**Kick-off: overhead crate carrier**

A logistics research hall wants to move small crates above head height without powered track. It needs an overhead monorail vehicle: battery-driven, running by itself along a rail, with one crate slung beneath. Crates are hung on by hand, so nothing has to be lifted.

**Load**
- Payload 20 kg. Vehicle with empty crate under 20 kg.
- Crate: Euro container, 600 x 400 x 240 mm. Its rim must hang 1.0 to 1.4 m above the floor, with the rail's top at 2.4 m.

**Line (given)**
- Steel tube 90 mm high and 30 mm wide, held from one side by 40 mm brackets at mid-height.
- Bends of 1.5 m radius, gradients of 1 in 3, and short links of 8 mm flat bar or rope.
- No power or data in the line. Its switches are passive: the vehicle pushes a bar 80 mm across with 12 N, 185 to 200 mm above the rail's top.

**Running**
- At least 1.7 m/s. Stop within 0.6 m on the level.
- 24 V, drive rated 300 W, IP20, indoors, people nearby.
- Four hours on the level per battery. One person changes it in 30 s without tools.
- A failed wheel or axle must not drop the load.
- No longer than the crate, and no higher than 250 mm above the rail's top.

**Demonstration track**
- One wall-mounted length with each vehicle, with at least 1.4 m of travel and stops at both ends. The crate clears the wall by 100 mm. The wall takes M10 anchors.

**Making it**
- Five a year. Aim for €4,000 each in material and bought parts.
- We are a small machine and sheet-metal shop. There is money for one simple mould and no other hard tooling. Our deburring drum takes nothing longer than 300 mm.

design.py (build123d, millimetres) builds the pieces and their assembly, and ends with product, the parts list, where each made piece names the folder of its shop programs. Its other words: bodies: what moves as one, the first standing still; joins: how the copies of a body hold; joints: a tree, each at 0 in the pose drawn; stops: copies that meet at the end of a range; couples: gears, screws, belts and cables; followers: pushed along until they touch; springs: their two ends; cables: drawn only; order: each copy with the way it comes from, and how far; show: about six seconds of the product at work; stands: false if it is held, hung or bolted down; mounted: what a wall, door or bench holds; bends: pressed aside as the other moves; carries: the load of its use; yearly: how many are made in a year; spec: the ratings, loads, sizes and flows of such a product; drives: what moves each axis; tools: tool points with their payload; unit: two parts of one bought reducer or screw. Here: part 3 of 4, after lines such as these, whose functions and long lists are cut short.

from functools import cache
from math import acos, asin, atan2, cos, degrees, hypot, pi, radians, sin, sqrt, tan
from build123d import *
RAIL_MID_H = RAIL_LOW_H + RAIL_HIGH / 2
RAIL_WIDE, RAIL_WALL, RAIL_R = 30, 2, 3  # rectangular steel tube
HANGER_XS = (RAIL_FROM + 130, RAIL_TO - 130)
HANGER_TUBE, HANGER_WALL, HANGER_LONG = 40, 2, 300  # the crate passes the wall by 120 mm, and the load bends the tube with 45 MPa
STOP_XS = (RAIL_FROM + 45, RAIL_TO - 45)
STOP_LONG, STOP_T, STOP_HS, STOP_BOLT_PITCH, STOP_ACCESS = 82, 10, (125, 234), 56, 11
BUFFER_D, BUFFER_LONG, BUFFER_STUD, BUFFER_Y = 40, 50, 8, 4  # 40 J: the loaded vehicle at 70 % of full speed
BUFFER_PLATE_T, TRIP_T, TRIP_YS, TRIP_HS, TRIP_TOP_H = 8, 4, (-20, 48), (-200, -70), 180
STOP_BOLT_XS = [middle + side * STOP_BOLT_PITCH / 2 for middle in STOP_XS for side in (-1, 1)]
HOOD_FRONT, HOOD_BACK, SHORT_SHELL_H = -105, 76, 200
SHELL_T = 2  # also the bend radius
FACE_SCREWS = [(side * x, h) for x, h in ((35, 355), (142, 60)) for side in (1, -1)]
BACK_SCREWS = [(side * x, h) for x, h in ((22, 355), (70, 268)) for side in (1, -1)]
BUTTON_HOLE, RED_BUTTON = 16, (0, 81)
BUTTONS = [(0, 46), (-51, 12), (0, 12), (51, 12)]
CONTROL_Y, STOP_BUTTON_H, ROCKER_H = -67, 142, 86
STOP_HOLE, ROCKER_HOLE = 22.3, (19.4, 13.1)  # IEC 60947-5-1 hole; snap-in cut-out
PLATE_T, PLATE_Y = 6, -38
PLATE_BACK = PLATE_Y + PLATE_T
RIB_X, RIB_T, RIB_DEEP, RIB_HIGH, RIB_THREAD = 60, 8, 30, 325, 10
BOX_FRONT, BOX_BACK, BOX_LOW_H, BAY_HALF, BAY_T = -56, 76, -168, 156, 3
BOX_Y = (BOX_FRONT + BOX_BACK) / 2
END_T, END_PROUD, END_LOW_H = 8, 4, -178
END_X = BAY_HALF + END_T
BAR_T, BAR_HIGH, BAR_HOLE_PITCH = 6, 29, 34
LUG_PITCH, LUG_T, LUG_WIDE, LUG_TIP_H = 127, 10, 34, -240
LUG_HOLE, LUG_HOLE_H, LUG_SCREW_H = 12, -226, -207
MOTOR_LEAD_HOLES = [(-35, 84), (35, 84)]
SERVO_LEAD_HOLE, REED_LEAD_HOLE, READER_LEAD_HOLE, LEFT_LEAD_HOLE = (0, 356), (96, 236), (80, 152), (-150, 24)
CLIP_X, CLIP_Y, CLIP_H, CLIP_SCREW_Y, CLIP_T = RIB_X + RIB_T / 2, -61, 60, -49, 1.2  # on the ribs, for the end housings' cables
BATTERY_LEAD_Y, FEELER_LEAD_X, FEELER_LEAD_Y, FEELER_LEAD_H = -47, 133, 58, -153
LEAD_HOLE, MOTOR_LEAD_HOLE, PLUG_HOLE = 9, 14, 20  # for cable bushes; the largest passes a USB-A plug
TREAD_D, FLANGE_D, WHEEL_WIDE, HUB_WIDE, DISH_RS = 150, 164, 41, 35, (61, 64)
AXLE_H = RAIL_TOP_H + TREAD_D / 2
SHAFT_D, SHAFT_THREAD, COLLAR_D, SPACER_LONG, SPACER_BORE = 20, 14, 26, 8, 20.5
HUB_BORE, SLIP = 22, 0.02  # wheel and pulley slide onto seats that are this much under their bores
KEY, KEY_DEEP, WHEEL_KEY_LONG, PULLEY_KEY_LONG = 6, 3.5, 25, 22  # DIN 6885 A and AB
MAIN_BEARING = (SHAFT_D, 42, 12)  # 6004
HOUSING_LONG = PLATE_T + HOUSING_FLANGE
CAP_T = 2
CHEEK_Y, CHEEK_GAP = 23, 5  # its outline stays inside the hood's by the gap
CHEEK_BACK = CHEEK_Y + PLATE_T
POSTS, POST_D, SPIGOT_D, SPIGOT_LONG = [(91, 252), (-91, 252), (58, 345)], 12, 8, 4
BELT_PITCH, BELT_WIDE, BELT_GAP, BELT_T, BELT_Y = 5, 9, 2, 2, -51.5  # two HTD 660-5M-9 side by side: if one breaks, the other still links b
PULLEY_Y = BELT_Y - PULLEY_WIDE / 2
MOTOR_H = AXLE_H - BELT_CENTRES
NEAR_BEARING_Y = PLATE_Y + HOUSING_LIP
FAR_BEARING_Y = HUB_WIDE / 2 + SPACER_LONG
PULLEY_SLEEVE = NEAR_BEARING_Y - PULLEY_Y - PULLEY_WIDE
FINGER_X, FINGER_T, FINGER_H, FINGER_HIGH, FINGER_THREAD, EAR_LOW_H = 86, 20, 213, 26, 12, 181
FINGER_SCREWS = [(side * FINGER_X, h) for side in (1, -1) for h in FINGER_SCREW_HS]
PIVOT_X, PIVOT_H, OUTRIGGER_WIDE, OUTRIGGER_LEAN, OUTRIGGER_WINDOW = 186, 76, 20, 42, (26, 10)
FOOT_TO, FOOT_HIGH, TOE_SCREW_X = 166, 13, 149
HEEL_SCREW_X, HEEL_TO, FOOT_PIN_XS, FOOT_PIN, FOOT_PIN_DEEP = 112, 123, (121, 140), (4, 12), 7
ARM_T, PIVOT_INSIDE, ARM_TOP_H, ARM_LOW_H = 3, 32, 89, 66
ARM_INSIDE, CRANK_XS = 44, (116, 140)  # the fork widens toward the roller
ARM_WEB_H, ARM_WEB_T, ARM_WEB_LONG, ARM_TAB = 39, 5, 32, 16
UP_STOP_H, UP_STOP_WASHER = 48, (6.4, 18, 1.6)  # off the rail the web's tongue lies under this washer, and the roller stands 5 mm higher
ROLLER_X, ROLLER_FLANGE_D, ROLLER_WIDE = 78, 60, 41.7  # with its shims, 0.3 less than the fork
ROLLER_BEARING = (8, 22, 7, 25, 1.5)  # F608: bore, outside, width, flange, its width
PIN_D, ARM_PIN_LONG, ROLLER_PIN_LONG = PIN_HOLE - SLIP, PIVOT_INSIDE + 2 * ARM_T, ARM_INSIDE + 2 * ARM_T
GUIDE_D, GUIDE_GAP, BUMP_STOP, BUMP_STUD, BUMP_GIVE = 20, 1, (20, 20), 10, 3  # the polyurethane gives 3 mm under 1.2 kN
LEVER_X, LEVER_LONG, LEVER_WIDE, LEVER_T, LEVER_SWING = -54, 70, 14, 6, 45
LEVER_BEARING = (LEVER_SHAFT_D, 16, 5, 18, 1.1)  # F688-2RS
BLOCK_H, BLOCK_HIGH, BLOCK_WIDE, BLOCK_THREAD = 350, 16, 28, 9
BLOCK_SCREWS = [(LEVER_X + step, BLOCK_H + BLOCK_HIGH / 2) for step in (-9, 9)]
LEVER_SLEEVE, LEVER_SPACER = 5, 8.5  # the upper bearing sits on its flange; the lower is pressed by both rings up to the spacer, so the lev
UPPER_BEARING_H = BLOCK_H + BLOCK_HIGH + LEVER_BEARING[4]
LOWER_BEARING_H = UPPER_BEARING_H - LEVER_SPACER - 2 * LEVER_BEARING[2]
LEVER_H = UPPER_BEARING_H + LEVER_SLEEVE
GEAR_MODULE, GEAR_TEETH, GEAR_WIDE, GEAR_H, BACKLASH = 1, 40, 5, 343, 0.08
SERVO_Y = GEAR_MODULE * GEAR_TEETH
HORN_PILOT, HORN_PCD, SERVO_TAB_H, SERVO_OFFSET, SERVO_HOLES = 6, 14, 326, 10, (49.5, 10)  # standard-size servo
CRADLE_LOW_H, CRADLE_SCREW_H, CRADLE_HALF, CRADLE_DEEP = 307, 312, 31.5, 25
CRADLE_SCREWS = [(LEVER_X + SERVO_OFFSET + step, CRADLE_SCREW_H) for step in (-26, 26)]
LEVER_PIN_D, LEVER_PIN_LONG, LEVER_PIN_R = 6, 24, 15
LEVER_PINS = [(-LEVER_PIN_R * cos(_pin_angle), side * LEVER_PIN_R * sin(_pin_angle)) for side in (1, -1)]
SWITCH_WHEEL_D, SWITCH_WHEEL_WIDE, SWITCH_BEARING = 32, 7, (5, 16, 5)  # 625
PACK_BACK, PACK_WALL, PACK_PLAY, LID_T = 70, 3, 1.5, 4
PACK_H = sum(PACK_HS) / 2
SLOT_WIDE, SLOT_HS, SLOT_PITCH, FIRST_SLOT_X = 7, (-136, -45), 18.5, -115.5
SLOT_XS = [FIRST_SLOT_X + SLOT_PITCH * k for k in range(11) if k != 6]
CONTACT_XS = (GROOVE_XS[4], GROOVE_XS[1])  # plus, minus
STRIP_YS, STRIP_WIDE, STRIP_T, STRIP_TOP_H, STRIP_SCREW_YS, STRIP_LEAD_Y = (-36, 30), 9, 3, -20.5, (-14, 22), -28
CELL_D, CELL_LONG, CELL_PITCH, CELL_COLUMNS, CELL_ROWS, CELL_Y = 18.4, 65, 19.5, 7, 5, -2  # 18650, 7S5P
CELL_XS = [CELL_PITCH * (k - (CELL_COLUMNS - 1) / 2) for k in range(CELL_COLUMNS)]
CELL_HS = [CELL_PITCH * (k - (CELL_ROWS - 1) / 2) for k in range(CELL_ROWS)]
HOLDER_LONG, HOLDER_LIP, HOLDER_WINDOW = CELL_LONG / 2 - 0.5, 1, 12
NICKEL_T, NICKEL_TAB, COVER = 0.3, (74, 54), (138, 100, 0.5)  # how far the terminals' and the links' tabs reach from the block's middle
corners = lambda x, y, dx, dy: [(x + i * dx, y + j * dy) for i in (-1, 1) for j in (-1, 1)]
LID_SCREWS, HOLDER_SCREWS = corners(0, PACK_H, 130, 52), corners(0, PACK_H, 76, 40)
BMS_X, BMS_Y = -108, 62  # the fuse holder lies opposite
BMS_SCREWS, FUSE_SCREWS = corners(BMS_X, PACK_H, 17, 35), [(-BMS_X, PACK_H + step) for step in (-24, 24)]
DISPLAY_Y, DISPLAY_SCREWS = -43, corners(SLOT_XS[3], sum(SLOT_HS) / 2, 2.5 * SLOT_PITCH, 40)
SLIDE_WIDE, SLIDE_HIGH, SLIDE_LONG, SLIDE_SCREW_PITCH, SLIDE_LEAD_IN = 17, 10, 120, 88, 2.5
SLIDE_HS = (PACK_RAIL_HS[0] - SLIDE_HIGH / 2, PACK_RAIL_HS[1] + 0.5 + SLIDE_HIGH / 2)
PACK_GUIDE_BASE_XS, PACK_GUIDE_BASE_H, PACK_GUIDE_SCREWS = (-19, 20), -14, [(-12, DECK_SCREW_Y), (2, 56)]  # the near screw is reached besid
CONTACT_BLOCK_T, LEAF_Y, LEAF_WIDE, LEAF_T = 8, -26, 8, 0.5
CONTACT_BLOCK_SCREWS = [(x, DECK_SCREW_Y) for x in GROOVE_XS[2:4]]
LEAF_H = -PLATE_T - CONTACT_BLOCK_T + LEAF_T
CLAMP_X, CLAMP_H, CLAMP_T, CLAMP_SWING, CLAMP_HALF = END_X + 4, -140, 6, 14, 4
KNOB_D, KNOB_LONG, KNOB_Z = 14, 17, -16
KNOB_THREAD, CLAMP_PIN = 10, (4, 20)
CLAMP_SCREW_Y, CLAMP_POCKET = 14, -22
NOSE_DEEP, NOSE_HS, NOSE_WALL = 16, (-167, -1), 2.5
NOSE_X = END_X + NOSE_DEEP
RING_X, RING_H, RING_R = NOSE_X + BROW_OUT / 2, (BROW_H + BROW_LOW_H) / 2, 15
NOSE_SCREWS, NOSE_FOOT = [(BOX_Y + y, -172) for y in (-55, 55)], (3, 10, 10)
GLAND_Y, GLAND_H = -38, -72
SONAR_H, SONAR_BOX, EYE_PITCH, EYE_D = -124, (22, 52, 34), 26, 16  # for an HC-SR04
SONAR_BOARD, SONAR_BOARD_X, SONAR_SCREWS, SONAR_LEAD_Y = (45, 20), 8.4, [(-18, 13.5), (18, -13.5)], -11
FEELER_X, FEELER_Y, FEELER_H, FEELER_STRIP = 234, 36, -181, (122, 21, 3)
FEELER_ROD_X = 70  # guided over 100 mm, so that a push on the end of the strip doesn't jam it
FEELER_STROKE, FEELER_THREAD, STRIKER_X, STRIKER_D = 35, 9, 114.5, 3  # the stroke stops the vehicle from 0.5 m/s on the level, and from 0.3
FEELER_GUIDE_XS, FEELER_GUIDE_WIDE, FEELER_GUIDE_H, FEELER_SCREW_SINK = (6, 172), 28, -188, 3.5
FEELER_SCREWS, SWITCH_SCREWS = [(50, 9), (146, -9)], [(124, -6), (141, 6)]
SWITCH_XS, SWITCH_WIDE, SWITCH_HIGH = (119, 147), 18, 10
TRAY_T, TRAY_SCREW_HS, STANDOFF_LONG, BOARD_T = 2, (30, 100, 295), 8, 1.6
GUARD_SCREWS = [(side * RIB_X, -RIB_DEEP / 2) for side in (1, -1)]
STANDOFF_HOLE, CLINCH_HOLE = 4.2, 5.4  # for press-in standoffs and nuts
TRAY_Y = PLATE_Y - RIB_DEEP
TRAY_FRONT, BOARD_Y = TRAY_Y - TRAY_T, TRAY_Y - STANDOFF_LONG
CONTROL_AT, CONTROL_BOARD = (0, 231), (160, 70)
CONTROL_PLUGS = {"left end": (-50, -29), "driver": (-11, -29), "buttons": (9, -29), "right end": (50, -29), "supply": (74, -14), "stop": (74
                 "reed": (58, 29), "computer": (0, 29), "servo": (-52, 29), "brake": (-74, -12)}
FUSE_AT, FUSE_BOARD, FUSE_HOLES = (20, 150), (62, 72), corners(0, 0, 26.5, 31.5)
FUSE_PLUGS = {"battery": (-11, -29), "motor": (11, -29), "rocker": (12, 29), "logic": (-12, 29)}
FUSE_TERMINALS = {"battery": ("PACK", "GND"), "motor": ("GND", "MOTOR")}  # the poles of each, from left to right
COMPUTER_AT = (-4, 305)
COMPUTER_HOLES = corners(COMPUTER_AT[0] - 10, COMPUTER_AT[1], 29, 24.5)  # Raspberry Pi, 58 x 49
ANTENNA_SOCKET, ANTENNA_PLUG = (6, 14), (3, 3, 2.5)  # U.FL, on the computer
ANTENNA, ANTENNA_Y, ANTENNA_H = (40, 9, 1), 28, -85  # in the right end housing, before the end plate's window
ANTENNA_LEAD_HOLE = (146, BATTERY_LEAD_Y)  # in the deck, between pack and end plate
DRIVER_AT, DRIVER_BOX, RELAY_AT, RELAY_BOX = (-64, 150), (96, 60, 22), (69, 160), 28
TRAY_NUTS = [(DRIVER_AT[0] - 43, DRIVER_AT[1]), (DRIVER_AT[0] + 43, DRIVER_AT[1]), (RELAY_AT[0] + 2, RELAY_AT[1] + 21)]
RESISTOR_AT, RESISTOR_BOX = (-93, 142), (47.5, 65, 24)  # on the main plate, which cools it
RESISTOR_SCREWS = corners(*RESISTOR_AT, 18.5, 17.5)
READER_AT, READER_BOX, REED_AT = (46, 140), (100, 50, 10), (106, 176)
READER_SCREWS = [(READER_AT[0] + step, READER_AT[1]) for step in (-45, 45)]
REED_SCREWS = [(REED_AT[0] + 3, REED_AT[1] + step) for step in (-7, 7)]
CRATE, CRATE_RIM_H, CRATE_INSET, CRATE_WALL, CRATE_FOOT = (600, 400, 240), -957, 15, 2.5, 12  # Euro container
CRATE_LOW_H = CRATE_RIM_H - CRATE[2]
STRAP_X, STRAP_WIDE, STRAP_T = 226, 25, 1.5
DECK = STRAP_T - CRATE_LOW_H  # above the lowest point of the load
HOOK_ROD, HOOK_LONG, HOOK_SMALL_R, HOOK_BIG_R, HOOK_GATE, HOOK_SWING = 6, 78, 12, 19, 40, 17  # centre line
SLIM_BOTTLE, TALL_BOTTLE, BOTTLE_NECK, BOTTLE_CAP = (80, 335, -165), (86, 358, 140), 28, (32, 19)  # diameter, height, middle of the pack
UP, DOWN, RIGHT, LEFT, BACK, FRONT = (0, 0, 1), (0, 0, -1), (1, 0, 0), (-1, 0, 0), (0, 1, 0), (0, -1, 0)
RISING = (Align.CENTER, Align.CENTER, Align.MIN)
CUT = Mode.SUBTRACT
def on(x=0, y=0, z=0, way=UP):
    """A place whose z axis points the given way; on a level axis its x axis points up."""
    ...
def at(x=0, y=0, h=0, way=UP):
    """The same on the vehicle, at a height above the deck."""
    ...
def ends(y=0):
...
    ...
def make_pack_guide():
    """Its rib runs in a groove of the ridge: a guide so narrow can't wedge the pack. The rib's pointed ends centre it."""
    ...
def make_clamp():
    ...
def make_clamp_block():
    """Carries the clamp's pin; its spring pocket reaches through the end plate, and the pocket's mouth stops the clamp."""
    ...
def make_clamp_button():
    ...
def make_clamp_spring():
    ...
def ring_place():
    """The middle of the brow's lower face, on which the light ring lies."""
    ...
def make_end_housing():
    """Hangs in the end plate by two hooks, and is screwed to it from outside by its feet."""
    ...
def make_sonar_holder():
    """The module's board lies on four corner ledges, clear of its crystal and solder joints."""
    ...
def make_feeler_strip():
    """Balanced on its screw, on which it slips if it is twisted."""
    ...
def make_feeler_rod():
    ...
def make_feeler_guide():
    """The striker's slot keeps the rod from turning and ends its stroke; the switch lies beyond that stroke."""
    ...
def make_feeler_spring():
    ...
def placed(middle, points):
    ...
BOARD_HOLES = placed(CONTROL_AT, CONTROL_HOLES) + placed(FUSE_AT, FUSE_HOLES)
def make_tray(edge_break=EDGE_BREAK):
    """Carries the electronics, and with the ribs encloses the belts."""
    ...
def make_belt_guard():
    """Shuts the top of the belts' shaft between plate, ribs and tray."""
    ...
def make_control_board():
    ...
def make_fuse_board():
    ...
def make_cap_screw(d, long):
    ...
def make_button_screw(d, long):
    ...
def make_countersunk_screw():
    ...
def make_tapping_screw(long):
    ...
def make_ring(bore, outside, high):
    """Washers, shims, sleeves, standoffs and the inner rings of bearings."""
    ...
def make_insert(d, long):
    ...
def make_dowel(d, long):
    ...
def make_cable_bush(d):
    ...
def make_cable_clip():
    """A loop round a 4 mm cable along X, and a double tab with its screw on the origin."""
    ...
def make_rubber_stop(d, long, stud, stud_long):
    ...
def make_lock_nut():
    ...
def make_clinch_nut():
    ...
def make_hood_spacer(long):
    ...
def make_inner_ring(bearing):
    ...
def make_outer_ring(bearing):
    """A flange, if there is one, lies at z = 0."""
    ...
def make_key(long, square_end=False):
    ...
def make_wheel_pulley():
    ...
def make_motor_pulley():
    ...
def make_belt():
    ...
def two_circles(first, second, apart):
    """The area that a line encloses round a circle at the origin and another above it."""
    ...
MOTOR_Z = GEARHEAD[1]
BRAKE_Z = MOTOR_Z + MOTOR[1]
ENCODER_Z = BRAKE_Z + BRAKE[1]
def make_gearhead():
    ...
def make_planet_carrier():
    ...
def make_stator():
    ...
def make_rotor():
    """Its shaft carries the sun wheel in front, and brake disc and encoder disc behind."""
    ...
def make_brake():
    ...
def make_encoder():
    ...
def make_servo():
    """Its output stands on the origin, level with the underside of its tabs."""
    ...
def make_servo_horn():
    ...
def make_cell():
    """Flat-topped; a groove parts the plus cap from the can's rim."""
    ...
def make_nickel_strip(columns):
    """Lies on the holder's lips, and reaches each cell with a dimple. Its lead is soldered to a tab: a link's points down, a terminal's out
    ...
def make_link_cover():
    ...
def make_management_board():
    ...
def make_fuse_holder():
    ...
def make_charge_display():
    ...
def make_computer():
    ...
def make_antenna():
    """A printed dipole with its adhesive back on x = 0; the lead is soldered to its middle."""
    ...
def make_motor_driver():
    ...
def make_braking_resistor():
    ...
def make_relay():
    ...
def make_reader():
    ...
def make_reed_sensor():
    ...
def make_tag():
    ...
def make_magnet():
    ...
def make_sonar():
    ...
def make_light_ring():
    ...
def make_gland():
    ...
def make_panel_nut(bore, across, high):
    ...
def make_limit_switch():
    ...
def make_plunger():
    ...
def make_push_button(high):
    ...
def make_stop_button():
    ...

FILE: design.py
def make_legend_plate():
    with BuildPart() as part:
        with BuildSketch():
            with Locations((8, 0)):
                RectangleRounded(57, 33, 2)
            circles(STOP_HOLE, [(0, 0)])
        extrude(amount=1)
    return part.part


def make_contact_element():
    with BuildPart() as part:
        block(about(0, 37), about(0, 30), (-44, -9))
        hole(22, 5, on(z=-9))
        block((10, 12), about(0, 12), (-14, -9))
    return part.part


def make_rocker():
    with BuildPart() as part:
        block(about(0, 19), about(0, 12.7), (-11, 0))
        block(about(0, 21), about(0, 15), (0, 2))
        extrude(outline([(-7.8, 2), (8.3, 2), (8.3, 5), (0, 3.4), (-7.8, 3)], plane=Plane.XZ), 5, both=True)
        for x in (-3.5, 3.5):
            block(about(x, 0.8), about(0, 4.8), (-17, -11))
    return part.part


# ---------------------------------------------------------------- bought load carrier

HOOK_CENTRES = HOOK_LONG - HOOK_SMALL_R - HOOK_BIG_R
TOP_HOOK_H = LUG_HOLE_H - LUG_HOLE / 2 + HOOK_ROD / 2 + 1.35  # where it bears on both edges of the lug's hole


HOOK_TAPER = degrees(asin((HOOK_BIG_R - HOOK_SMALL_R) / HOOK_CENTRES))
HOOK_NOSE = Pos(0, 0, -HOOK_SMALL_R) * Rot(0, -HOOK_TAPER, 0) * Pos(HOOK_SMALL_R)  # where the gate shuts


def make_carabiner():
    """Pear-shaped, hanging in XZ from the middle of its narrow end, and open toward +X."""
    with BuildPart() as part:
        loop = (Plane.XZ * Pos(0, HOOK_BIG_R - HOOK_LONG) * two_circles(HOOK_BIG_R, HOOK_SMALL_R, HOOK_CENTRES)).wire()
        with BuildSketch(Plane(loop @ 0, z_dir=loop % 0)):
            Circle(HOOK_ROD / 2)
        sweep(path=loop)
        hole(HOOK_ROD + 1, HOOK_GATE, HOOK_NOSE * Pos(0, 0, -1))
    return part.part


def make_gate():
    with BuildPart() as part:
        boss(HOOK_ROD, HOOK_GATE, HOOK_NOSE * Pos(0, 0, -1 - HOOK_GATE))
    return part.part


def low_hook(side):
    """The second carabiner hangs across the first and leans toward the near side of the crate."""
    return Pos(side * LUG_PITCH, 0, TOP_HOOK_H - HOOK_LONG + HOOK_ROD + 0.55) * Rot(-HOOK_SWING, 0, 0) * Rot(0, 0, -90)


def make_right_strap():
    """Knotted to the low carabiner, round under the crate, and knotted to the top one."""
    edge, low = CRATE[1] / 2 + STRAP_T / 2, CRATE_LOW_H - STRAP_T / 2
    eye = HOOK_ROD / 2 + 2.6
    near = (low_hook(1) * Pos(0, 0, -HOOK_LONG)).position
    turn = radians(52)
    far = Vector(LUG_PITCH + HOOK_BIG_R * sin(turn), 0, TOP_HOOK_H - HOOK_LONG + HOOK_BIG_R * (1 - cos(turn)))
    ties = [(near, Vector(0, cos(radians(HOOK_SWING)), -sin(radians(HOOK_SWING))), Vector(0, -sin(radians(HOOK_SWING)), -cos(radians(HOOK_SWING))), -1),
            (far, Vector(cos(turn), 0, sin(turn)), Vector(sin(turn) * 0.8, 0.6, -cos(turn) * 0.8), 1)]
    with BuildPart() as part:
        sling = [(-edge, CRATE_RIM_H + 1), (-edge, CRATE_LOW_H + CRATE_FOOT - 1.5), (CRATE_INSET - edge, low), (edge - CRATE_INSET, low), (edge, CRATE_LOW_H + CRATE_FOOT - 1.5), (edge, CRATE_RIM_H + 1)]
        extrude(folded_section(sling, STRAP_T, 0.5, Plane.YZ.offset(STRAP_X)), STRAP_WIDE / 2, both=True)
        for bar, along, away, side in ties:
            rim = Vector(STRAP_X, side * edge, CRATE_RIM_H + 1)
            start = bar + away * (eye + 1.5)
            way = (rim - start).normalized()
            sections = []
            for point, wide, thick in ((start + way * 20, 9, 4), (start + way * 130, STRAP_WIDE - 3, STRAP_T), (rim, STRAP_WIDE, STRAP_T)):
                with BuildSketch(Plane(point), mode=Mode.PRIVATE) as section:
                    Rectangle(wide, thick)
                sections.append(section.sketch)
            loft(sections, ruled=True)
            with Locations(Plane(bar, z_dir=along)):
                Torus(eye, 2.4)
            with Locations(Plane(start, z_dir=way)):
                Cylinder(3.2, 22, align=RISING)
                with Locations((0, 0, 24)):
                    Sphere(8.5)  # the knot
    return part.part


def make_left_strap():
    right = make_right_strap()
    with BuildPart() as part:
        mirror(right, Plane.YZ)
    return part.part

def make_crate():
    long, wide, high = CRATE
    x, y = long / 2 - CRATE_INSET, wide / 2 - CRATE_INSET
    with BuildPart() as part:
        with BuildSketch():
            RectangleRounded(2 * x + 2 * CRATE_WALL - 4, 2 * y + 2 * CRATE_WALL - 4, 6)
        extrude(amount=high)
        with BuildSketch(*[Plane.XY.offset(z) for z in (CRATE_FOOT, high - 84, high - 33, high - 3)]):
            RectangleRounded(long, wide, 14)
        extrude(amount=3)
        with Locations(*[(rib, 0, CRATE_FOOT) for rib in (-240, -72, 72, 240)]):
            Box(3, wide - 1, high - CRATE_FOOT, align=RISING)
        with Locations(*[(0, rib, CRATE_FOOT) for rib in (-128, 128)]):
            Box(long - 1, 3, high - CRATE_FOOT, align=RISING)
        with Locations(*[Pos(i * (x + 2), j * (y + 2), CRATE_FOOT) * Rot(0, 0, 45 * i * j) for i in (1, -1) for j in (1, -1)]):
            Box(19, 3, high - CRATE_FOOT, align=RISING)
        with BuildSketch(Plane.XY.offset(CRATE_WALL)):
            RectangleRounded(2 * x - 4, 2 * y - 4, 3.5)
        extrude(amount=high, mode=CUT)
        rows = [(38, 28), (70, 28), (102, 28), (134, 28), (183, 38)]
        with BuildSketch(Plane.XZ):
            for z, tall in rows:
                with Locations(*[(side * (92 + 14 * k), z) for side in (1, -1) for k in range(9)]):
                    Rectangle(7, tall)
        extrude(amount=wide, both=True, mode=CUT)
        with BuildSketch(Plane.YZ):
            for z, tall in rows:
                with Locations(*[(side * (96 + 14 * k), z) for side in (1, -1) for k in range(2)]):
                    Rectangle(7, tall)
            with Locations((0, 182)):
                RectangleRounded(140, 36, 8)
        extrude(amount=long, both=True, mode=CUT)
    return part.part


def make_bottle(size):
    r, neck, top = size[0] / 2, BOTTLE_NECK / 2, size[1] - 1.5
    with BuildPart() as part:
        with BuildSketch(Plane.XZ):
            with BuildLine():
                Polyline((neck, top - 26), (neck, top), (0, top), (0, 0), (r - 8, 0), (r, 10), (r, 140), (r - 4, 165), (r, 195), (r, top - 110))
                Spline((r, top - 110), (neck, top - 26), tangents=((0, 1), (-0.7, 1)))
            make_face()
        revolve(axis=Axis.Z)
    return part.part


def make_bottle_cap():
    r, high = BOTTLE_CAP[0] / 2, BOTTLE_CAP[1]
    with BuildPart() as part:
        turned((0, 0), (r - 1.5, 0), (r, -1.5), (r, -high), (BOTTLE_NECK / 2, -high), (BOTTLE_NECK / 2, -1.5), (0, -1.5))
    return part.part


def six_pack(size):
    d, high, middle = size
    return [at(x, y, CRATE_LOW_H + CRATE_WALL) for x in about(middle, d + 1) for y in (-d - 1, 0, d + 1)]

# ---------------------------------------------------------------- assembly

def facing(x, y, h):
    """A board's place: its parts face the near side."""
    return at(x, y, h) * Rot(90, 0, 0)


def on_hood_side(h, out=0, flip=False):
    return at() * hood_side(h, CONTROL_Y).location * Pos(0, 0, out) * Rot(180 * flip, 0, 0)


SIDES = (1, -1)
ACROSS = ((1, BACK), (-1, FRONT))
SERVO_TURN = at(LEVER_X, SERVO_Y, GEAR_H) * Rot(0, 0, 180 / GEAR_TEETH)
STOPS = list(zip(STOP_XS, SIDES))  # each with the way to the line's middle
CLIPS = [at(side * CLIP_X, CLIP_SCREW_Y, CLIP_H) * Rot(0, side * 90, 0) for side in SIDES]
CLAMPS = [end * Pos(CLAMP_X, 0, CLAMP_H) for end in ends(BOX_Y)]
NOSES = [end * Pos(0, -BOX_Y) for end in ends(BOX_Y)]
SWITCH_WHEEL_H = LEVER_H + LEVER_T + 3
NICKEL_FRONT, NICKEL_BACK = CELL_Y - HOLDER_LIP, CELL_Y + CELL_LONG + HOLDER_LIP
CELL_ENDS = [at(0, NICKEL_FRONT, PACK_H), at(0, NICKEL_BACK, PACK_H) * Rot(0, 0, 180)]
HOOKS = [end * Pos(-LUG_PITCH, 0, TOP_HOOK_H) for end in ends()] + [at() * low_hook(side) for side in (-1, 1)]

if __name__ == "__main__":
    cap, button, tapping = make_cap_screw, make_button_screw, make_tapping_screw
    hanger, wall_plate, end_stop, lock_nut = make_hanger(), make_wall_plate(), make_end_stop(), make_lock_nut()
    buffer_plate, trip_plate, cable_clip, belt = make_buffer_plate(), make_trip_plate(), make_cable_clip(), make_belt()
    buffer, bump_stop = make_rubber_stop(BUFFER_D, BUFFER_LONG, 8, BUFFER_STUD), make_rubber_stop(*BUMP_STOP, 6, BUMP_STUD)
    rib, end_plate, lug, post, finger, link_cover = make_rib(), make_end_plate(), make_lug(), make_post(), make_finger(), make_link_cover()
    outrigger, arm, arm_web, roller, arm_pin = make_outrigger(), make_arm(), make_arm_web(), make_roller(), make_arm_pin()
    mirrored_arm, roller_pin, bush, guide, arm_spring = make_mirrored_arm(), make_roller_pin(), make_bush(), make_spring_guide(), make_arm_spring()
    main_ring, roller_ring, lever_ring = make_outer_ring(MAIN_BEARING), make_outer_ring(ROLLER_BEARING), make_outer_ring(LEVER_BEARING)
    holder, cell, link, end_link, strip, leaf, slide = make_cell_holder(), make_cell(), make_nickel_strip(2), make_nickel_strip(1), make_contact_strip(), make_contact_leaf(), make_slide_strip()
    clamp, clamp_block, clamp_button, clamp_spring = make_clamp(), make_clamp_block(), make_clamp_button(), make_clamp_spring()
    end_housing, sonar_holder, sonar, light_ring, gland = make_end_housing(), make_sonar_holder(), make_sonar(), make_light_ring(), make_gland()
    feeler, feeler_rod, feeler_guide, feeler_spring, switch, plunger = make_feeler_strip(), make_feeler_rod(), make_feeler_guide(), make_feeler_spring(), make_limit_switch(), make_plunger()
    long_spacer, short_spacer = make_hood_spacer(PLATE_Y - HOOD_FRONT - SHELL_T), make_hood_spacer(HOOD_BACK - SHELL_T - CHEEK_BACK)
    push_button, button_nut, gland_nut, clinch_nut = make_push_button(5), make_panel_nut(BUTTON_HOLE, 19, 3), make_panel_nut(12, 17, 5), make_clinch_nut()
    carabiner, gate, countersunk = make_carabiner(), make_gate(), make_countersunk_screw()
    slim_bottle, tall_bottle, bottle_cap = make_bottle(SLIM_BOTTLE), make_bottle(TALL_BOTTLE), make_bottle_cap()
    roller_bearings = [end * on(ROLLER_X, side * ROLLER_WIDE / 2, PIVOT_H, way) for end in ends() for side, way in ((1, FRONT), (-1, BACK))]
    pin_ends = [end * on(x, side * long / 2, PIVOT_H, way) for end in ends() for x, long in ((PIVOT_X, ARM_PIN_LONG), (ROLLER_X, ROLLER_PIN_LONG)) for side, way in ACROSS]
    lever_bearings = [at(LEVER_X, 0, LOWER_BEARING_H), at(LEVER_X, 0, UPPER_BEARING_H, DOWN)]
    main_bearings = [at(0, y, AXLE_H, BACK) for y in (NEAR_BEARING_Y, FAR_BEARING_Y)]
    shaft_ends = [at(0, PULLEY_Y, AXLE_H, FRONT), at(0, FAR_BEARING_Y + MAIN_BEARING[2], AXLE_H, BACK)]
    post_ends = [at(x, y, h, way) for y, way in ((PLATE_Y, FRONT), (CHEEK_BACK, BACK)) for x, h in POSTS]
    lead_holes = [*[at(x, PLATE_Y, h, FRONT) for x, h in (SERVO_LEAD_HOLE, REED_LEAD_HOLE)], at(SERVO_LEAD_HOLE[0], CHEEK_BACK, SERVO_LEAD_HOLE[1], BACK), *[at(x, BATTERY_LEAD_Y) for x in CONTACT_XS],
                  *[end * on(FEELER_LEAD_X, 0, BOX_LOW_H, DOWN) for end in ends(FEELER_LEAD_Y)], *[end * on(END_X, 0, FEELER_LEAD_H, RIGHT) for end in ends(FEELER_LEAD_Y)], at(*ANTENNA_LEAD_HOLE)]
    assembly = Compound(children=[
        at(0, 0, RAIL_MID_H) * make_rail(),  # Rail-1
        *[at(x, RAIL_WIDE / 2, RAIL_MID_H, BACK) * hanger for x in HANGER_XS],  # Hanger
        *[at(x, RAIL_WIDE / 2 + HANGER_LONG, RAIL_MID_H) * wall_plate for x in HANGER_XS],  # Wall plate
        *[at(x, RAIL_WIDE / 2 + STOP_T / 2) * end_stop for x in STOP_XS],  # End stop
        *[at(x + inward * (STOP_LONG + BUFFER_PLATE_T) / 2) * buffer_plate for x, inward in STOPS],  # Buffer plate
        *[at(x - inward * (STOP_LONG + TRIP_T) / 2) * trip_plate for x, inward in STOPS],  # Trip plate
        *[at(x + inward * (STOP_LONG / 2 + BUFFER_PLATE_T), BUFFER_Y, FINGER_H, (inward, 0, 0)) * buffer for x, inward in STOPS],  # Buffer
        *[at(x, RAIL_WIDE / 2 - RAIL_WALL, RAIL_MID_H, FRONT) * cap(6, 20) for x in STOP_BOLT_XS],  # Stop bolt
        *[at(x, RAIL_WIDE / 2 + STOP_T, RAIL_MID_H, BACK) * lock_nut for x in STOP_BOLT_XS],  # Stop nut
        at(READER_AT[0], -RAIL_WIDE / 2, READER_AT[1]) * make_tag(),  # Station tag-1
        at(REED_AT[0] - 4, -RAIL_WIDE / 2, REED_AT[1] - 6, FRONT) * make_magnet(),  # Station magnet-1

        at() * make_bay(),  # Bay-1
        at(0, BOX_BACK) * make_bay_wall(),  # Bay wall-1
        *[at(side * (BAY_HALF + END_T / 2)) * end_plate for side in SIDES],  # End plate
        at() * make_deck(),  # Deck-1
        at(0, PLATE_Y) * make_main_plate(),  # Main plate-1
        *[at(side * RIB_X, PLATE_Y) * rib for side in SIDES],  # Rib
        at(0, 0, BOX_LOW_H - BAR_HIGH / 2) * make_load_bar(),  # Load bar-1
        *[at(x) * lug for x in (LUG_PITCH, 0)],  # Lug
        at(-LUG_PITCH) * make_screw_lug(),  # Screw lug-1
        at(LUG_T / 2 - LUG_PITCH, 0, LUG_SCREW_H, RIGHT) * cap(6, 10),  # Lug screw-1

        at(0, PLATE_Y, AXLE_H, BACK) * make_bearing_housing(),  # Bearing housing-1
        at(0, CHEEK_Y, AXLE_H, BACK) * make_floating_housing(),  # Floating housing-1
        *[place * main_ring for place in main_bearings],  # Wheel bearing outer
        *[place * make_inner_ring(MAIN_BEARING) for place in main_bearings],  # Wheel bearing inner
        at(0, PLATE_Y + HOUSING_LONG, AXLE_H, BACK) * make_bearing_cap(),  # Bearing cap-1
        *[at(x, PLATE_Y + HOUSING_LONG + CAP_T, h, BACK) * button(4, 16) for x, h in HOUSING_SCREWS],  # Near housing screw
        *[at(x, CHEEK_Y + HOUSING_LONG, h, BACK) * button(4, 14) for x, h in HOUSING_SCREWS],  # Far housing screw
        at(0, 0, AXLE_H, BACK) * make_wheel_shaft(),  # Wheel shaft-1
        at(0, 0, AXLE_H + HUB_BORE / 2 - KEY_DEEP) * make_key(WHEEL_KEY_LONG),  # Wheel key-1
        at(0, BELT_Y, AXLE_H + SHAFT_D / 2 - KEY_DEEP) * make_key(PULLEY_KEY_LONG, square_end=True),  # Pulley key-1
        at(0, 0, AXLE_H, BACK) * make_wheel(),  # Wheel-1
        at(0, 0, AXLE_H, BACK) * make_tyre(),  # Tyre-1
        at(0, HUB_WIDE / 2, AXLE_H, BACK) * make_shaft_spacer(),  # Shaft spacer-1
        at(0, NEAR_BEARING_Y, AXLE_H, FRONT) * make_ring(SHAFT_D + 0.2, COLLAR_D, PULLEY_SLEEVE),  # Pulley sleeve-1
        *[place * make_ring(6.4, 25, 2) for place in shaft_ends],  # Shaft washer
        *[place * Pos(0, 0, 2) * button(6, 12) for place in shaft_ends],  # Shaft screw
        *[at(x, PLATE_BACK, h, BACK) * post for x, h in POSTS],  # Post
        *[place * make_ring(5.3, 15, 2) for place in post_ends],  # Post washer
        *[place * Pos(0, 0, 2) * cap(5, 16) for place in post_ends],  # Post screw
        at(0, CHEEK_Y) * make_cheek(),  # Cheek-1
        at(0, PLATE_BACK, MOTOR_H, BACK) * make_gearhead(),  # Gearhead-1
        at(0, PLATE_BACK, MOTOR_H, BACK) * make_planet_carrier(),  # Planet carrier-1
        at(0, PLATE_BACK + MOTOR_Z, MOTOR_H, BACK) * make_stator(),  # Motor stator-1
        at(0, PLATE_BACK + MOTOR_Z, MOTOR_H, BACK) * make_rotor(),  # Motor rotor-1
        at(0, PLATE_BACK + BRAKE_Z, MOTOR_H, BACK) * make_brake(),  # Brake-1
        at(0, PLATE_BACK + ENCODER_Z, MOTOR_H, BACK) * make_encoder(),  # Encoder-1
        *[at(x, PLATE_Y, h, FRONT) * make_ring(5.3, 10, 1) for x, h in MOTOR_SCREWS],  # Motor washer
        *[at(x, PLATE_Y - 1, h, FRONT) * button(5, 16) for x, h in MOTOR_SCREWS],  # Motor screw
        at(0, PULLEY_Y, MOTOR_H, BACK) * make_motor_pulley(),  # Motor pulley-1
        at(0, PULLEY_Y, MOTOR_H, FRONT) * make_ring(4.3, 15, 1.2),  # Pinion washer-1
        at(0, PULLEY_Y - 1.2, MOTOR_H, FRONT) * button(4, 10),  # Pinion screw-1
        at(0, PULLEY_Y, AXLE_H, BACK) * make_wheel_pulley(),  # Wheel pulley-1
        *[at(0, y, MOTOR_H) * belt for y in about(BELT_Y, BELT_WIDE + BELT_GAP)],  # Belt
        *[at(side * FINGER_X, 0, FINGER_H) * finger for side in SIDES],  # Finger
        *[at(x, y, h, way) * cap(5, 16) for y, way in ((PLATE_Y, FRONT), (CHEEK_BACK, BACK)) for x, h in FINGER_SCREWS],  # Finger screw

        *[end * outrigger for end in ends()],  # Outrigger
        *[end * on(TOE_SCREW_X, 0, -PLATE_T, DOWN) * button(6, 16) for end in ends()],  # Outrigger screw
        *[end * on(x, 0, FOOT_PIN_DEEP, DOWN) * make_dowel(*FOOT_PIN) for end in ends() for x in FOOT_PIN_XS],  # Foot pin
        *[end * on(HEEL_SCREW_X, 0, FOOT_HIGH) * make_ring(6.4, 10, UP_STOP_H - FOOT_HIGH) for end in ends()],  # Up-stop sleeve
        *[end * on(HEEL_SCREW_X, 0, UP_STOP_H) * make_ring(*UP_STOP_WASHER) for end in ends()],  # Up-stop washer
        *[end * on(HEEL_SCREW_X, 0, UP_STOP_H + UP_STOP_WASHER[2]) * cap(6, 60) for end in ends()],  # Heel screw
        *[end * on(PIVOT_X, side * OUTRIGGER_WIDE / 2, PIVOT_H, way) * bush for end in ends() for side, way in ACROSS],  # Bush
        *[end * Pos(0, (ARM_INSIDE + ARM_T) / 2) * arm for end in ends()],  # Arm
        *[end * Pos(0, -(ARM_INSIDE + ARM_T) / 2) * mirrored_arm for end in ends()],  # Mirrored arm
        *[end * Pos(ROLLER_X, 0, ARM_WEB_H) * arm_web for end in ends()],  # Arm web
        *[end * on(PIVOT_X, 0, PIVOT_H, BACK) * arm_pin for end in ends()],  # Arm pin
        *[end * on(ROLLER_X, 0, PIVOT_H, BACK) * roller_pin for end in ends()],  # Roller pin
        *[place * make_ring(5.3, 10, 1) for place in pin_ends],  # Arm washer
        *[place * Pos(0, 0, 1) * button(5, 10) for place in pin_ends],  # Arm screw
        *[end * on(ROLLER_X, 0, PIVOT_H, BACK) * roller for end in ends()],  # Roller
        *[place * roller_ring for place in roller_bearings],  # Roller bearing outer
        *[place * make_inner_ring(ROLLER_BEARING) for place in roller_bearings],  # Roller bearing inner
        *[place * Pos(0, 0, -1) * make_ring(8.1, 12, 1) for place in roller_bearings],  # Roller shim
        *[end * on(ROLLER_X, 0, ARM_WEB_H, DOWN) * guide for end in ends()],  # Spring guide
        *[end * on(ROLLER_X, 0, ARM_WEB_H + ARM_WEB_T) * button(4, 16) for end in ends()],  # Guide screw
        *[end * on(ROLLER_X) * bump_stop for end in ends()],  # Bump stop
        *[end * on(ROLLER_X) * arm_spring for end in ends()],  # Arm spring

        at(LEVER_X, 0, BLOCK_H) * make_lever_block(),  # Lever block-1
        *[at(x, y, h, way) * cap(4, 12) for y, way in ((PLATE_Y, FRONT), (CHEEK_BACK, BACK)) for x, h in BLOCK_SCREWS],  # Block screw
        *[place * lever_ring for place in lever_bearings],  # Lever bearing outer
        *[place * make_inner_ring(LEVER_BEARING) for place in lever_bearings],  # Lever bearing inner
        lever_bearings[0] * Pos(0, 0, LEVER_BEARING[2]) * make_ring(8.1, 10, LEVER_SPACER),  # Lever spacer-1
        *[at(LEVER_X + x, y, LEVER_H + LEVER_T - LEVER_PIN_LONG) * make_dowel(LEVER_PIN_D, LEVER_PIN_LONG) for x, y in LEVER_PINS],  # Lever stop pin
        at(LEVER_X, 0, GEAR_H) * make_lever_shaft(),  # Lever shaft-1
        at(LEVER_X, 0, LEVER_H, DOWN) * make_ring(8.1, 10, LEVER_SLEEVE),  # Lever sleeve-1
        at(LEVER_X, 0, LEVER_H) * make_lever(),  # Lever-1
        at(LEVER_X, 0, LEVER_H + LEVER_T) * make_ring(3.2, 12, 1),  # Lever washer-1
        at(LEVER_X, 0, LEVER_H + LEVER_T + 1) * button(3, 8),  # Lever screw-1
        at(LEVER_X - LEVER_LONG, 0, SWITCH_WHEEL_H, DOWN) * make_ring(5.2, 8, 3),  # Wheel sleeve-1
        at(LEVER_X - LEVER_LONG, 0, SWITCH_WHEEL_H) * make_inner_ring(SWITCH_BEARING),  # Switch bearing inner-1
        at(LEVER_X - LEVER_LONG, 0, SWITCH_WHEEL_H) * make_outer_ring(SWITCH_BEARING),  # Switch bearing outer-1
        at(LEVER_X - LEVER_LONG, 0, SWITCH_WHEEL_H + SWITCH_BEARING[2], DOWN) * make_switch_wheel(),  # Switch wheel-1
        at(LEVER_X - LEVER_LONG, 0, SWITCH_WHEEL_H + SWITCH_BEARING[2]) * cap(5, 14),  # Switch wheel screw-1
        at(LEVER_X + SERVO_OFFSET, CHEEK_BACK) * make_servo_cradle(),  # Servo cradle-1
        *[at(x, CHEEK_BACK + CRADLE_DEEP, h, BACK) * button(4, 30) for x, h in CRADLE_SCREWS],  # Cradle screw
        at(LEVER_X, SERVO_Y, SERVO_TAB_H) * make_servo(),  # Servo-1
        *[at(x, y, SERVO_TAB_H + 2.5) * tapping(9.5) for x, y in corners(LEVER_X + SERVO_OFFSET, SERVO_Y, SERVO_HOLES[0] / 2, SERVO_HOLES[1] / 2)],  # Servo screw
        SERVO_TURN * make_servo_horn(),  # Servo horn-1
        SERVO_TURN * make_servo_gear(),  # Servo gear-1
        *[SERVO_TURN * Pos(x, y, GEAR_WIDE) * cap(3, 8) for x, y in bolt_circle(0, 0, HORN_PCD)],  # Gear screw

        at() * make_battery_case(),  # Battery case-1
        at() * make_battery_lid(),  # Battery lid-1
        *[at(x, PACK_BACK, h, BACK) * make_insert(4, 8) for x, h in LID_SCREWS],  # Case insert
        *[at(x, PACK_BACK + LID_T, h, BACK) * button(4, 12) for x, h in LID_SCREWS],  # Lid screw
        *[at(x, CELL_Y + CELL_LONG - 0.5, h, FRONT) * make_insert(4, 6) for x, h in HOLDER_SCREWS],  # Lid insert
        *[end * Pos(0, -HOLDER_LONG, PACK_H) * holder for end in ends(CELL_Y + CELL_LONG / 2)],  # Cell holder
        *[at(x, CELL_Y + 0.5, h, FRONT) * cap(4, 70) for x, h in HOLDER_SCREWS],  # Holder screw
        *[at(x, CELL_Y + CELL_LONG * (k % 2), PACK_H + h, (BACK, FRONT)[k % 2]) * cell for k, x in enumerate(CELL_XS) for h in CELL_HS],  # Cell
        *[Pos(x + CELL_PITCH / 2) * CELL_ENDS[1 - k % 2] * link for k, x in enumerate(CELL_XS[:-1])],  # Nickel link
        *[place * Pos(CELL_XS[0]) * end_link for place in CELL_ENDS],  # Nickel terminal
        *[place * Pos(0, -NICKEL_T) * link_cover for place in CELL_ENDS],  # Link cover
        facing(BMS_X, BMS_Y, PACK_H) * make_management_board(),  # Management board-1
        facing(-BMS_X, BMS_Y, PACK_H) * make_fuse_holder(),  # Pack fuse-1
        *[at(x, BMS_Y - t, h, FRONT) * tapping(9.5) for t, screws in ((BOARD_T, BMS_SCREWS), (2, FUSE_SCREWS)) for x, h in screws],  # Pack screw
        at(SLOT_XS[3], DISPLAY_Y, sum(SLOT_HS) / 2) * Rot(-90, 0, 0) * make_charge_display(),  # Charge display-1
        *[at(x, DISPLAY_Y + BOARD_T, h, BACK) * tapping(9.5) for x, h in DISPLAY_SCREWS],  # Display screw
        *[at(x, 0, STRIP_TOP_H) * strip for x in CONTACT_XS],  # Contact strip
        *[at(x, y, STRIP_TOP_H - STRIP_T) * make_insert(3, 6) for x in CONTACT_XS for y in STRIP_SCREW_YS],  # Strip insert
        *[at(x, y, STRIP_TOP_H) * countersunk for x in CONTACT_XS for y in STRIP_SCREW_YS],  # Strip screw
        at(0, LEAF_Y, -PLATE_T) * make_contact_block(),  # Contact block-1
        *[at(x, y, 4 - PLATE_T - CONTACT_BLOCK_T, DOWN) * cap(4, 10) for x, y in CONTACT_BLOCK_SCREWS],  # Contact block screw
        *[at(x, LEAF_Y, LEAF_H, DOWN) * make_insert(4, 6) for x in CONTACT_XS],  # Leaf insert
        *[at(x, LEAF_Y, LEAF_H) * leaf for x in CONTACT_XS],  # Contact leaf
        *[at(x, LEAF_Y, LEAF_H - LEAF_T, DOWN) * button(4, 6) for x in CONTACT_XS],  # Leaf screw
        *[end * Pos(BAY_HALF, 0, h) * slide for end in ends(BOX_Y) for h in SLIDE_HS],  # Slide strip
        *[end * on(BAY_HALF, y, h, RIGHT) * make_insert(4, 8) for end in ends(BOX_Y) for h in SLIDE_HS for y in about(0, SLIDE_SCREW_PITCH)],  # Slide insert
        *[end * on(END_X, y, h, RIGHT) * button(4, 16) for end in ends(BOX_Y) for h in SLIDE_HS for y in about(0, SLIDE_SCREW_PITCH)],  # Slide screw
        at() * make_pack_guide(),  # Pack guide-1
        *[at(x, y, PACK_GUIDE_BASE_H + 4, DOWN) * cap(4, 10) for x, y in PACK_GUIDE_SCREWS],  # Pack guide screw
        *[place * clamp_block for place in CLAMPS],  # Clamp block
        *[place * on(0, y, KNOB_Z, RIGHT) * cap(3, 10) for place in CLAMPS for y in (-CLAMP_SCREW_Y, CLAMP_SCREW_Y)],  # Clamp block screw
        *[place * on(0, -CLAMP_PIN[1] / 2, 0, BACK) * make_dowel(*CLAMP_PIN) for place in CLAMPS],  # Clamp pin
        *[place * clamp for place in CLAMPS],  # Clamp
        *[place * on(CLAMP_HALF, 0, KNOB_Z, RIGHT) * clamp_button for place in CLAMPS],  # Clamp button
        *[place * on(-CLAMP_HALF, 0, KNOB_Z, LEFT) * button(3, 16) for place in CLAMPS],  # Button screw
        *[place * on(CLAMP_POCKET, 0, KNOB_Z, RIGHT) * clamp_spring for place in CLAMPS],  # Clamp spring

        *[place * end_housing for place in NOSES],  # End housing
        *[place * on(END_X + NOSE_FOOT[0], y, h, RIGHT) * button(4, 10) for place in NOSES for y, h in NOSE_SCREWS],  # End screw
        *[end * Pos(NOSE_X, 0, SONAR_H) * sonar_holder for end in ends(BOX_Y)],  # Sonar holder

        *[end * Pos(NOSE_X + SONAR_BOARD_X, 0, SONAR_H) * sonar for end in ends(BOX_Y)],  # Ultrasonic module
        *[end * on(NOSE_X - NOSE_WALL, y, SONAR_H + z, LEFT) * tapping(9.5) for end in ends(BOX_Y) for y, z in SONAR_SCREWS],  # Sonar screw
        *[place * ring_place().location * light_ring for place in NOSES],  # Light ring
        at(NOSE_X - NOSE_WALL, ANTENNA_Y, ANTENNA_H) * make_antenna(),  # Antenna-1
        *[place * on(NOSE_X, GLAND_Y, GLAND_H, RIGHT) * gland for place in NOSES],  # Gland
        *[place * on(NOSE_X - NOSE_WALL, GLAND_Y, GLAND_H, LEFT) * gland_nut for place in NOSES],  # Gland nut
        *[end * feeler_guide for end in ends(FEELER_Y)],  # Feeler guide
        *[end * on(x, y, FEELER_GUIDE_H + FEELER_SCREW_SINK, DOWN) * cap(3, 20) for end in ends(FEELER_Y) for x, y in FEELER_SCREWS],  # Feeler guide screw
        *[end * on(FEELER_ROD_X, 0, FEELER_H, LEFT) * feeler_spring for end in ends(FEELER_Y)],  # Feeler spring
        *[end * on(FEELER_ROD_X, 0, FEELER_H, RIGHT) * feeler_rod for end in ends(FEELER_Y)],  # Feeler rod
        *[end * on(STRIKER_X, 0, FEELER_H + 2.5, DOWN) * make_dowel(STRIKER_D, 18) for end in ends(FEELER_Y)],  # Striker
        *[end * Pos(FEELER_X, 0, FEELER_H) * feeler for end in ends(FEELER_Y)],  # Feeler strip
        *[end * on(FEELER_X + FEELER_STRIP[2], 0, FEELER_H, RIGHT) * button(3, 10) for end in ends(FEELER_Y)],  # Feeler screw
        *[end * Pos(0, 0, FEELER_GUIDE_H) * switch for end in ends(FEELER_Y)],  # Collision switch
        *[end * on(STRIKER_X + STRIKER_D / 2, 0, FEELER_GUIDE_H - SWITCH_HIGH / 2, RIGHT) * plunger for end in ends(FEELER_Y)],  # Switch plunger
        *[end * on(x, y, FEELER_GUIDE_H - SWITCH_HIGH, DOWN) * tapping(16) for end in ends(FEELER_Y) for x, y in SWITCH_SCREWS],  # Switch screw

        at(0, PLATE_Y, RIB_HIGH) * make_belt_guard(),  # Belt guard-1
        *[at(x, PLATE_Y + y, RIB_HIGH + TRAY_T) * button(4, 10) for x, y in GUARD_SCREWS],  # Guard screw
        at(0, TRAY_Y) * make_tray(),  # Tray-1
        *[at(x, TRAY_FRONT, h, FRONT) * button(4, 10) for x in (-RIB_X, RIB_X) for h in TRAY_SCREW_HS],  # Tray screw
        *[at(x, TRAY_Y, h, FRONT) * make_ring(3, STANDOFF_HOLE, STANDOFF_LONG) for x, h in BOARD_HOLES],  # Board standoff
        *[at(x, BOARD_Y - BOARD_T, h, FRONT) * cap(3, 8) for x, h in BOARD_HOLES],  # Board screw
        *[at(x, TRAY_Y, h, FRONT) * make_ring(2.5, STANDOFF_HOLE, STANDOFF_LONG) for x, h in COMPUTER_HOLES],  # Computer standoff
        *[at(x, BOARD_Y - BOARD_T, h, FRONT) * cap(2.5, 6) for x, h in COMPUTER_HOLES],  # Computer screw
        *[at(x, TRAY_Y, h, BACK) * clinch_nut for x, h in TRAY_NUTS],  # Tray nut
        *[at(x, TRAY_FRONT - 2, h, FRONT) * cap(4, 6) for x, h in TRAY_NUTS],  # Unit screw
        facing(CONTROL_AT[0], BOARD_Y, CONTROL_AT[1]) * make_control_board(),  # Control board-1
        facing(FUSE_AT[0], BOARD_Y, FUSE_AT[1]) * make_fuse_board(),  # Fuse board-1
        facing(COMPUTER_AT[0], BOARD_Y, COMPUTER_AT[1]) * make_computer(),  # Computer-1
        facing(DRIVER_AT[0], TRAY_FRONT, DRIVER_AT[1]) * make_motor_driver(),  # Motor driver-1
        facing(RELAY_AT[0], TRAY_FRONT, RELAY_AT[1]) * make_relay(),  # Power relay-1
        facing(RESISTOR_AT[0], PLATE_Y, RESISTOR_AT[1]) * make_braking_resistor(),  # Braking resistor-1
        *[at(x, PLATE_Y - 4, h, FRONT) * cap(4, 10) for x, h in RESISTOR_SCREWS],  # Resistor screw
        at(READER_AT[0], PLATE_BACK, READER_AT[1]) * Rot(-90, 0, 0) * make_reader(),  # Tag reader-1
        *[at(x, PLATE_BACK + 2, h, BACK) * cap(3, 8) for x, h in READER_SCREWS],  # Reader screw
        at(REED_AT[0], PLATE_BACK, REED_AT[1]) * make_reed_sensor(),  # Reed sensor-1
        *[at(x, PLATE_BACK + 3, h, BACK) * cap(3, 8) for x, h in REED_SCREWS],  # Reed screw
        *[place * make_cable_bush(LEAD_HOLE) for place in lead_holes],  # Cable bush
        *[at(x, y, h, FRONT) * make_cable_bush(MOTOR_LEAD_HOLE) for y in (PLATE_Y, TRAY_FRONT) for x, h in MOTOR_LEAD_HOLES],  # Motor cable bush
        *[at(x, PLATE_Y, h, FRONT) * make_cable_bush(PLUG_HOLE) for x, h in (READER_LEAD_HOLE, LEFT_LEAD_HOLE)],  # Slit cable bush
        *[place * cable_clip for place in CLIPS],  # Cable clip
        *[place * Pos(0, 0, 2 * CLIP_T) * button(4, 10) for place in CLIPS],  # Clip screw

        at(0, HOOD_FRONT) * make_long_shell(),  # Long shell-1
        at(0, HOOD_BACK) * make_short_shell(),  # Short shell-1
        *[at(x, PLATE_Y, h, FRONT) * long_spacer for x, h in FACE_SCREWS],  # Long spacer
        *[at(x, CHEEK_BACK, h, BACK) * short_spacer for x, h in BACK_SCREWS],  # Short spacer
        *[at(x, y, h, way) * button(5, 10) for y, way, screws in ((HOOD_FRONT, FRONT, FACE_SCREWS), (HOOD_BACK, BACK, BACK_SCREWS)) for x, h in screws],  # Hood screw
        at(RED_BUTTON[0], HOOD_FRONT, RED_BUTTON[1], FRONT) * make_push_button(8),  # Red button-1
        *[at(x, HOOD_FRONT, h, FRONT) * push_button for x, h in BUTTONS],  # Push button
        *[at(x, HOOD_FRONT + SHELL_T, h, BACK) * Rot(0, 0, 30) * button_nut for x, h in (RED_BUTTON, *BUTTONS)],  # Button nut
        on_hood_side(STOP_BUTTON_H) * make_legend_plate(),  # Legend plate-1
        on_hood_side(STOP_BUTTON_H, 1) * make_stop_button(),  # Stop button-1
        on_hood_side(STOP_BUTTON_H, -SHELL_T, flip=True) * make_panel_nut(22, 26, 5),  # Stop button nut-1
        on_hood_side(STOP_BUTTON_H, 1) * make_contact_element(),  # Stop contacts-1
        on_hood_side(ROCKER_H) * make_rocker(),  # Main switch-1

        HOOKS[0] * carabiner,  # Blue carabiner-1
        HOOKS[1] * carabiner,  # Teal carabiner-1
        HOOKS[2] * carabiner,  # Pink carabiner-1
        HOOKS[3] * carabiner,  # Purple carabiner-1
        *[place * gate for place in HOOKS],  # Gate
        at() * make_left_strap(),  # Left strap-1
        at() * make_right_strap(),  # Right strap-1
        at(0, 0, CRATE_LOW_H) * make_crate(),  # Crate-1
        *[place * slim_bottle for place in six_pack(SLIM_BOTTLE)],  # Slim bottle
        *[place * tall_bottle for place in six_pack(TALL_BOTTLE)],  # Tall bottle
        *[place * Pos(0, 0, SLIM_BOTTLE[1]) * bottle_cap for place in six_pack(SLIM_BOTTLE)],  # Blue cap
        *[place * Pos(0, 0, TALL_BOTTLE[1]) * bottle_cap for place in six_pack(TALL_BOTTLE)],  # Red cap
    ])


# ---------------------------------------------------------------- product

def n(name, *numbers):
    """Copies by number; one number means all up to it."""
    return [f"{name}-{k}" for k in (range(1, numbers[0] + 1) if len(numbers) == 1 else numbers)]


def pair(name, k):
    """The two copies at end k."""
    return n(name, 2 * k - 1, 2 * k)


def four(name, k):
    return n(name, *range(4 * k - 3, 4 * k + 1))


def point(x=0, y=0, h=0):
    return [x, y, DECK + h]


def made(name, material, finish, **more):
    return {name: {"folder": name.lower().replace(" ", "_"), "material": material, "finish": finish, **more}}


def bought(name, what, finish=None, grams=None, **more):
    return {name: {"bought": what, **({"finish": finish} if finish else {}), **({"grams": grams} if grams else {}), **more}}


def thread(male, d, pitch, start, end, x=0, y=0):
    return {"male": male, "d": d, "pitch": pitch, "from": [x, y, start], "to": [x, y, end]}


def put(way, travel, *copies):
    return {"put": [c for some in copies for c in ([some] if isinstance(some, str) else some)], "from": list(way), "travel": travel}


def carry(copies, *moves, **more):
    return {"put": copies, "path": [[round(v, 1) for v in move] for move in moves], **more}


def group(name, *steps):
    return {"group": name, "steps": list(steps)}


def first(*copies):
    return {"put": list(copies)}


def lead(d, finish, *way, body="vehicle"):
    """A cable along the given corners, each rounded to a little over three diameters."""
    spots = [Vector(point(*p)) for p in way]
    runs = [(b - a).normalized() for a, b in zip(spots, spots[1:])]
    through = [(spots[0], runs[0])]
    for spot, before, after in zip(spots[1:], runs, runs[1:]):
        reach = 3.2 * d * tan(radians(before.get_angle(after)) / 2)
        through += [(spot - before * reach, before), (spot + after * reach, after)]
    through.append((spots[-1], runs[-1]))
    return {"d": d, "finish": finish, "through": [[body, [round(v, 2) for v in p], [round(v, 3) for v in run]] for p, run in through]}


LOOM_Y, PLUG_Y, TERMINAL_Y = -98, BOARD_Y - BOARD_T - 6, BOARD_Y - BOARD_T - 4
RED, BLACK, GREY, WHITE = "red rubber", "black rubber", "#8a8d99 rubber", "#d8d8d0 rubber"


def plugged(name, board=CONTROL_AT, plugs=CONTROL_PLUGS):
    """Out of a plug on a board, up to the plane in which the loom runs."""
    x, h = placed(board, [plugs[name]])[0]
    return [(x, PLUG_Y, h), (x, LOOM_Y, h)]


def terminal(name, pole):
    """Down out of a screw terminal on the lower edge of the fuse board."""
    x, h = placed(FUSE_AT, [FUSE_PLUGS[name]])[0]
    x += about(0, 7.5)[FUSE_TERMINALS[name].index(pole)]
    return [(x, TERMINAL_Y, h - 4), (x, TERMINAL_Y, h - 18)]


def end_leads(side):
    """From ring, ultrasonic module and collision switch to the cable's end behind an end housing's gland."""
    turn = lambda *way: [(side * x, BOX_Y + side * (y - BOX_Y), h) for x, y, h in way]
    behind = turn((150, GLAND_Y + 10, GLAND_H - 4), (150, GLAND_Y, GLAND_H), (NOSE_X - 8, GLAND_Y, GLAND_H))
    ring = ring_place()
    pads = [ring.from_local_coords((RING_R, step, 0)) for step in (-1.8, 0, 1.8)]  # 5 V, data, ground
    switch_h = FEELER_GUIDE_H - SWITCH_HIGH / 2
    rising = (FEELER_LEAD_X, switch_h), (FEELER_LEAD_X, FEELER_LEAD_H), (172, FEELER_LEAD_H), (172, -87), (150, -87)
    switch = [(side * FEELER_LEAD_X, FEELER_Y + SWITCH_WIDE / 2, switch_h), *[(side * x, FEELER_LEAD_Y, h) for x, h in rising]]
    sonar = [(NOSE_X + x, BOX_Y + y, SONAR_H + h) for x, y, h in ((SONAR_BOARD_X - 3.5, 0, -17), (2.5, -4, -13), (2.5, SONAR_LEAD_Y, -4), (-10, SONAR_LEAD_Y, 2), (-10, SONAR_LEAD_Y, 42), (-30, SONAR_LEAD_Y, 42))]
    return [*[lead(1.4, colour, *turn(tuple(pad), tuple(pad - ring.z_dir * 20), (150, pad.Y, pad.Z + 4)), *behind) for colour, pad in zip((RED, WHITE, BLACK), pads)],
            lead(2, WHITE, *turn(*sonar), *behind), lead(2, BLACK, *switch, *behind[1:])]


def balance_leads():
    """From the management board's plug to the tab of each link between two columns of cells, and to the plus terminal."""
    h, tab_h = PACK_H - 24, PACK_H - NICKEL_TAB[1] + 1
    out = [(BMS_X + 5, BMS_Y - 8.6, h), (BMS_X + 5, 44, h), (-84.5, 44, h), (-84.5, 44, tab_h)]
    behind = lambda x: [(-84.5, 67, tab_h), (x - 12, 67, tab_h), (x, NICKEL_BACK + NICKEL_T, tab_h)]
    before = lambda x: [(-84.5, -9, tab_h), (x, -9, tab_h), (x, NICKEL_FRONT - NICKEL_T, tab_h)]
    plus = [(-84.5, 67, tab_h), (62, 67, tab_h), (62, 67, PACK_H - 20), (NICKEL_TAB[0] - 2, NICKEL_BACK + NICKEL_T + 0.6, PACK_H - 8)]
    return [lead(1.2, WHITE, *out, *way, body="battery") for way in [*[(behind, before)[k % 2](x + CELL_PITCH / 2) for k, x in enumerate(CELL_XS[:-1])], plus]]


def antenna_lead():
    """From the computer down the main plate, through the deck and past the pack, out of the end plate's window."""
    (x, h), (hole_x, hole_y) = placed(COMPUTER_AT, [ANTENNA_SOCKET])[0], ANTENNA_LEAD_HOLE
    hood = [(x, BOARD_Y - BOARD_T - ANTENNA_PLUG[2], h), (x, LOOM_Y, h), (82, LOOM_Y, 284), (92, -60, 268), (92, -58, 200), (102, hole_y, 180), (102, hole_y, 70), (hole_x, hole_y, 22)]
    bay = [(hole_x, hole_y, -45), (hole_x, ANTENNA_Y + 10, -60), (BAY_HALF, ANTENNA_Y, ANTENNA_H), (NOSE_X - NOSE_WALL - ANTENNA[2], ANTENNA_Y, ANTENNA_H)]
    return lead(1.4, BLACK, *hood, *bay)


def through_clip(side):
    """Up a rib, through the clip that takes any pull off the board's plug."""
    return [(side * (CLIP_X + CLIP_T + 2), CLIP_Y, CLIP_H + step) for step in (-30, 26)]


AL, SHEET, POM, SILVER, STEEL = "aluminium 6061-T6", "aluminium 5052-H32", "acetal (POM)", "#b4b6bd paint", "mild steel S235"
BARE, ANODISED, RAIL_BLACK, GREEN, PRINT_GREY = "aluminium", "#26262a anodised aluminium", "#3c3c3e paint", "#1f7a40 plastic", "#a9adb8 plastic"
GEARMOTOR = "flat BLDC motor 24 V 300 W 3000 rpm 0.95 N m, with planetary gearbox 4:1, spring-applied brake 2.5 N m with hand release, and encoder"
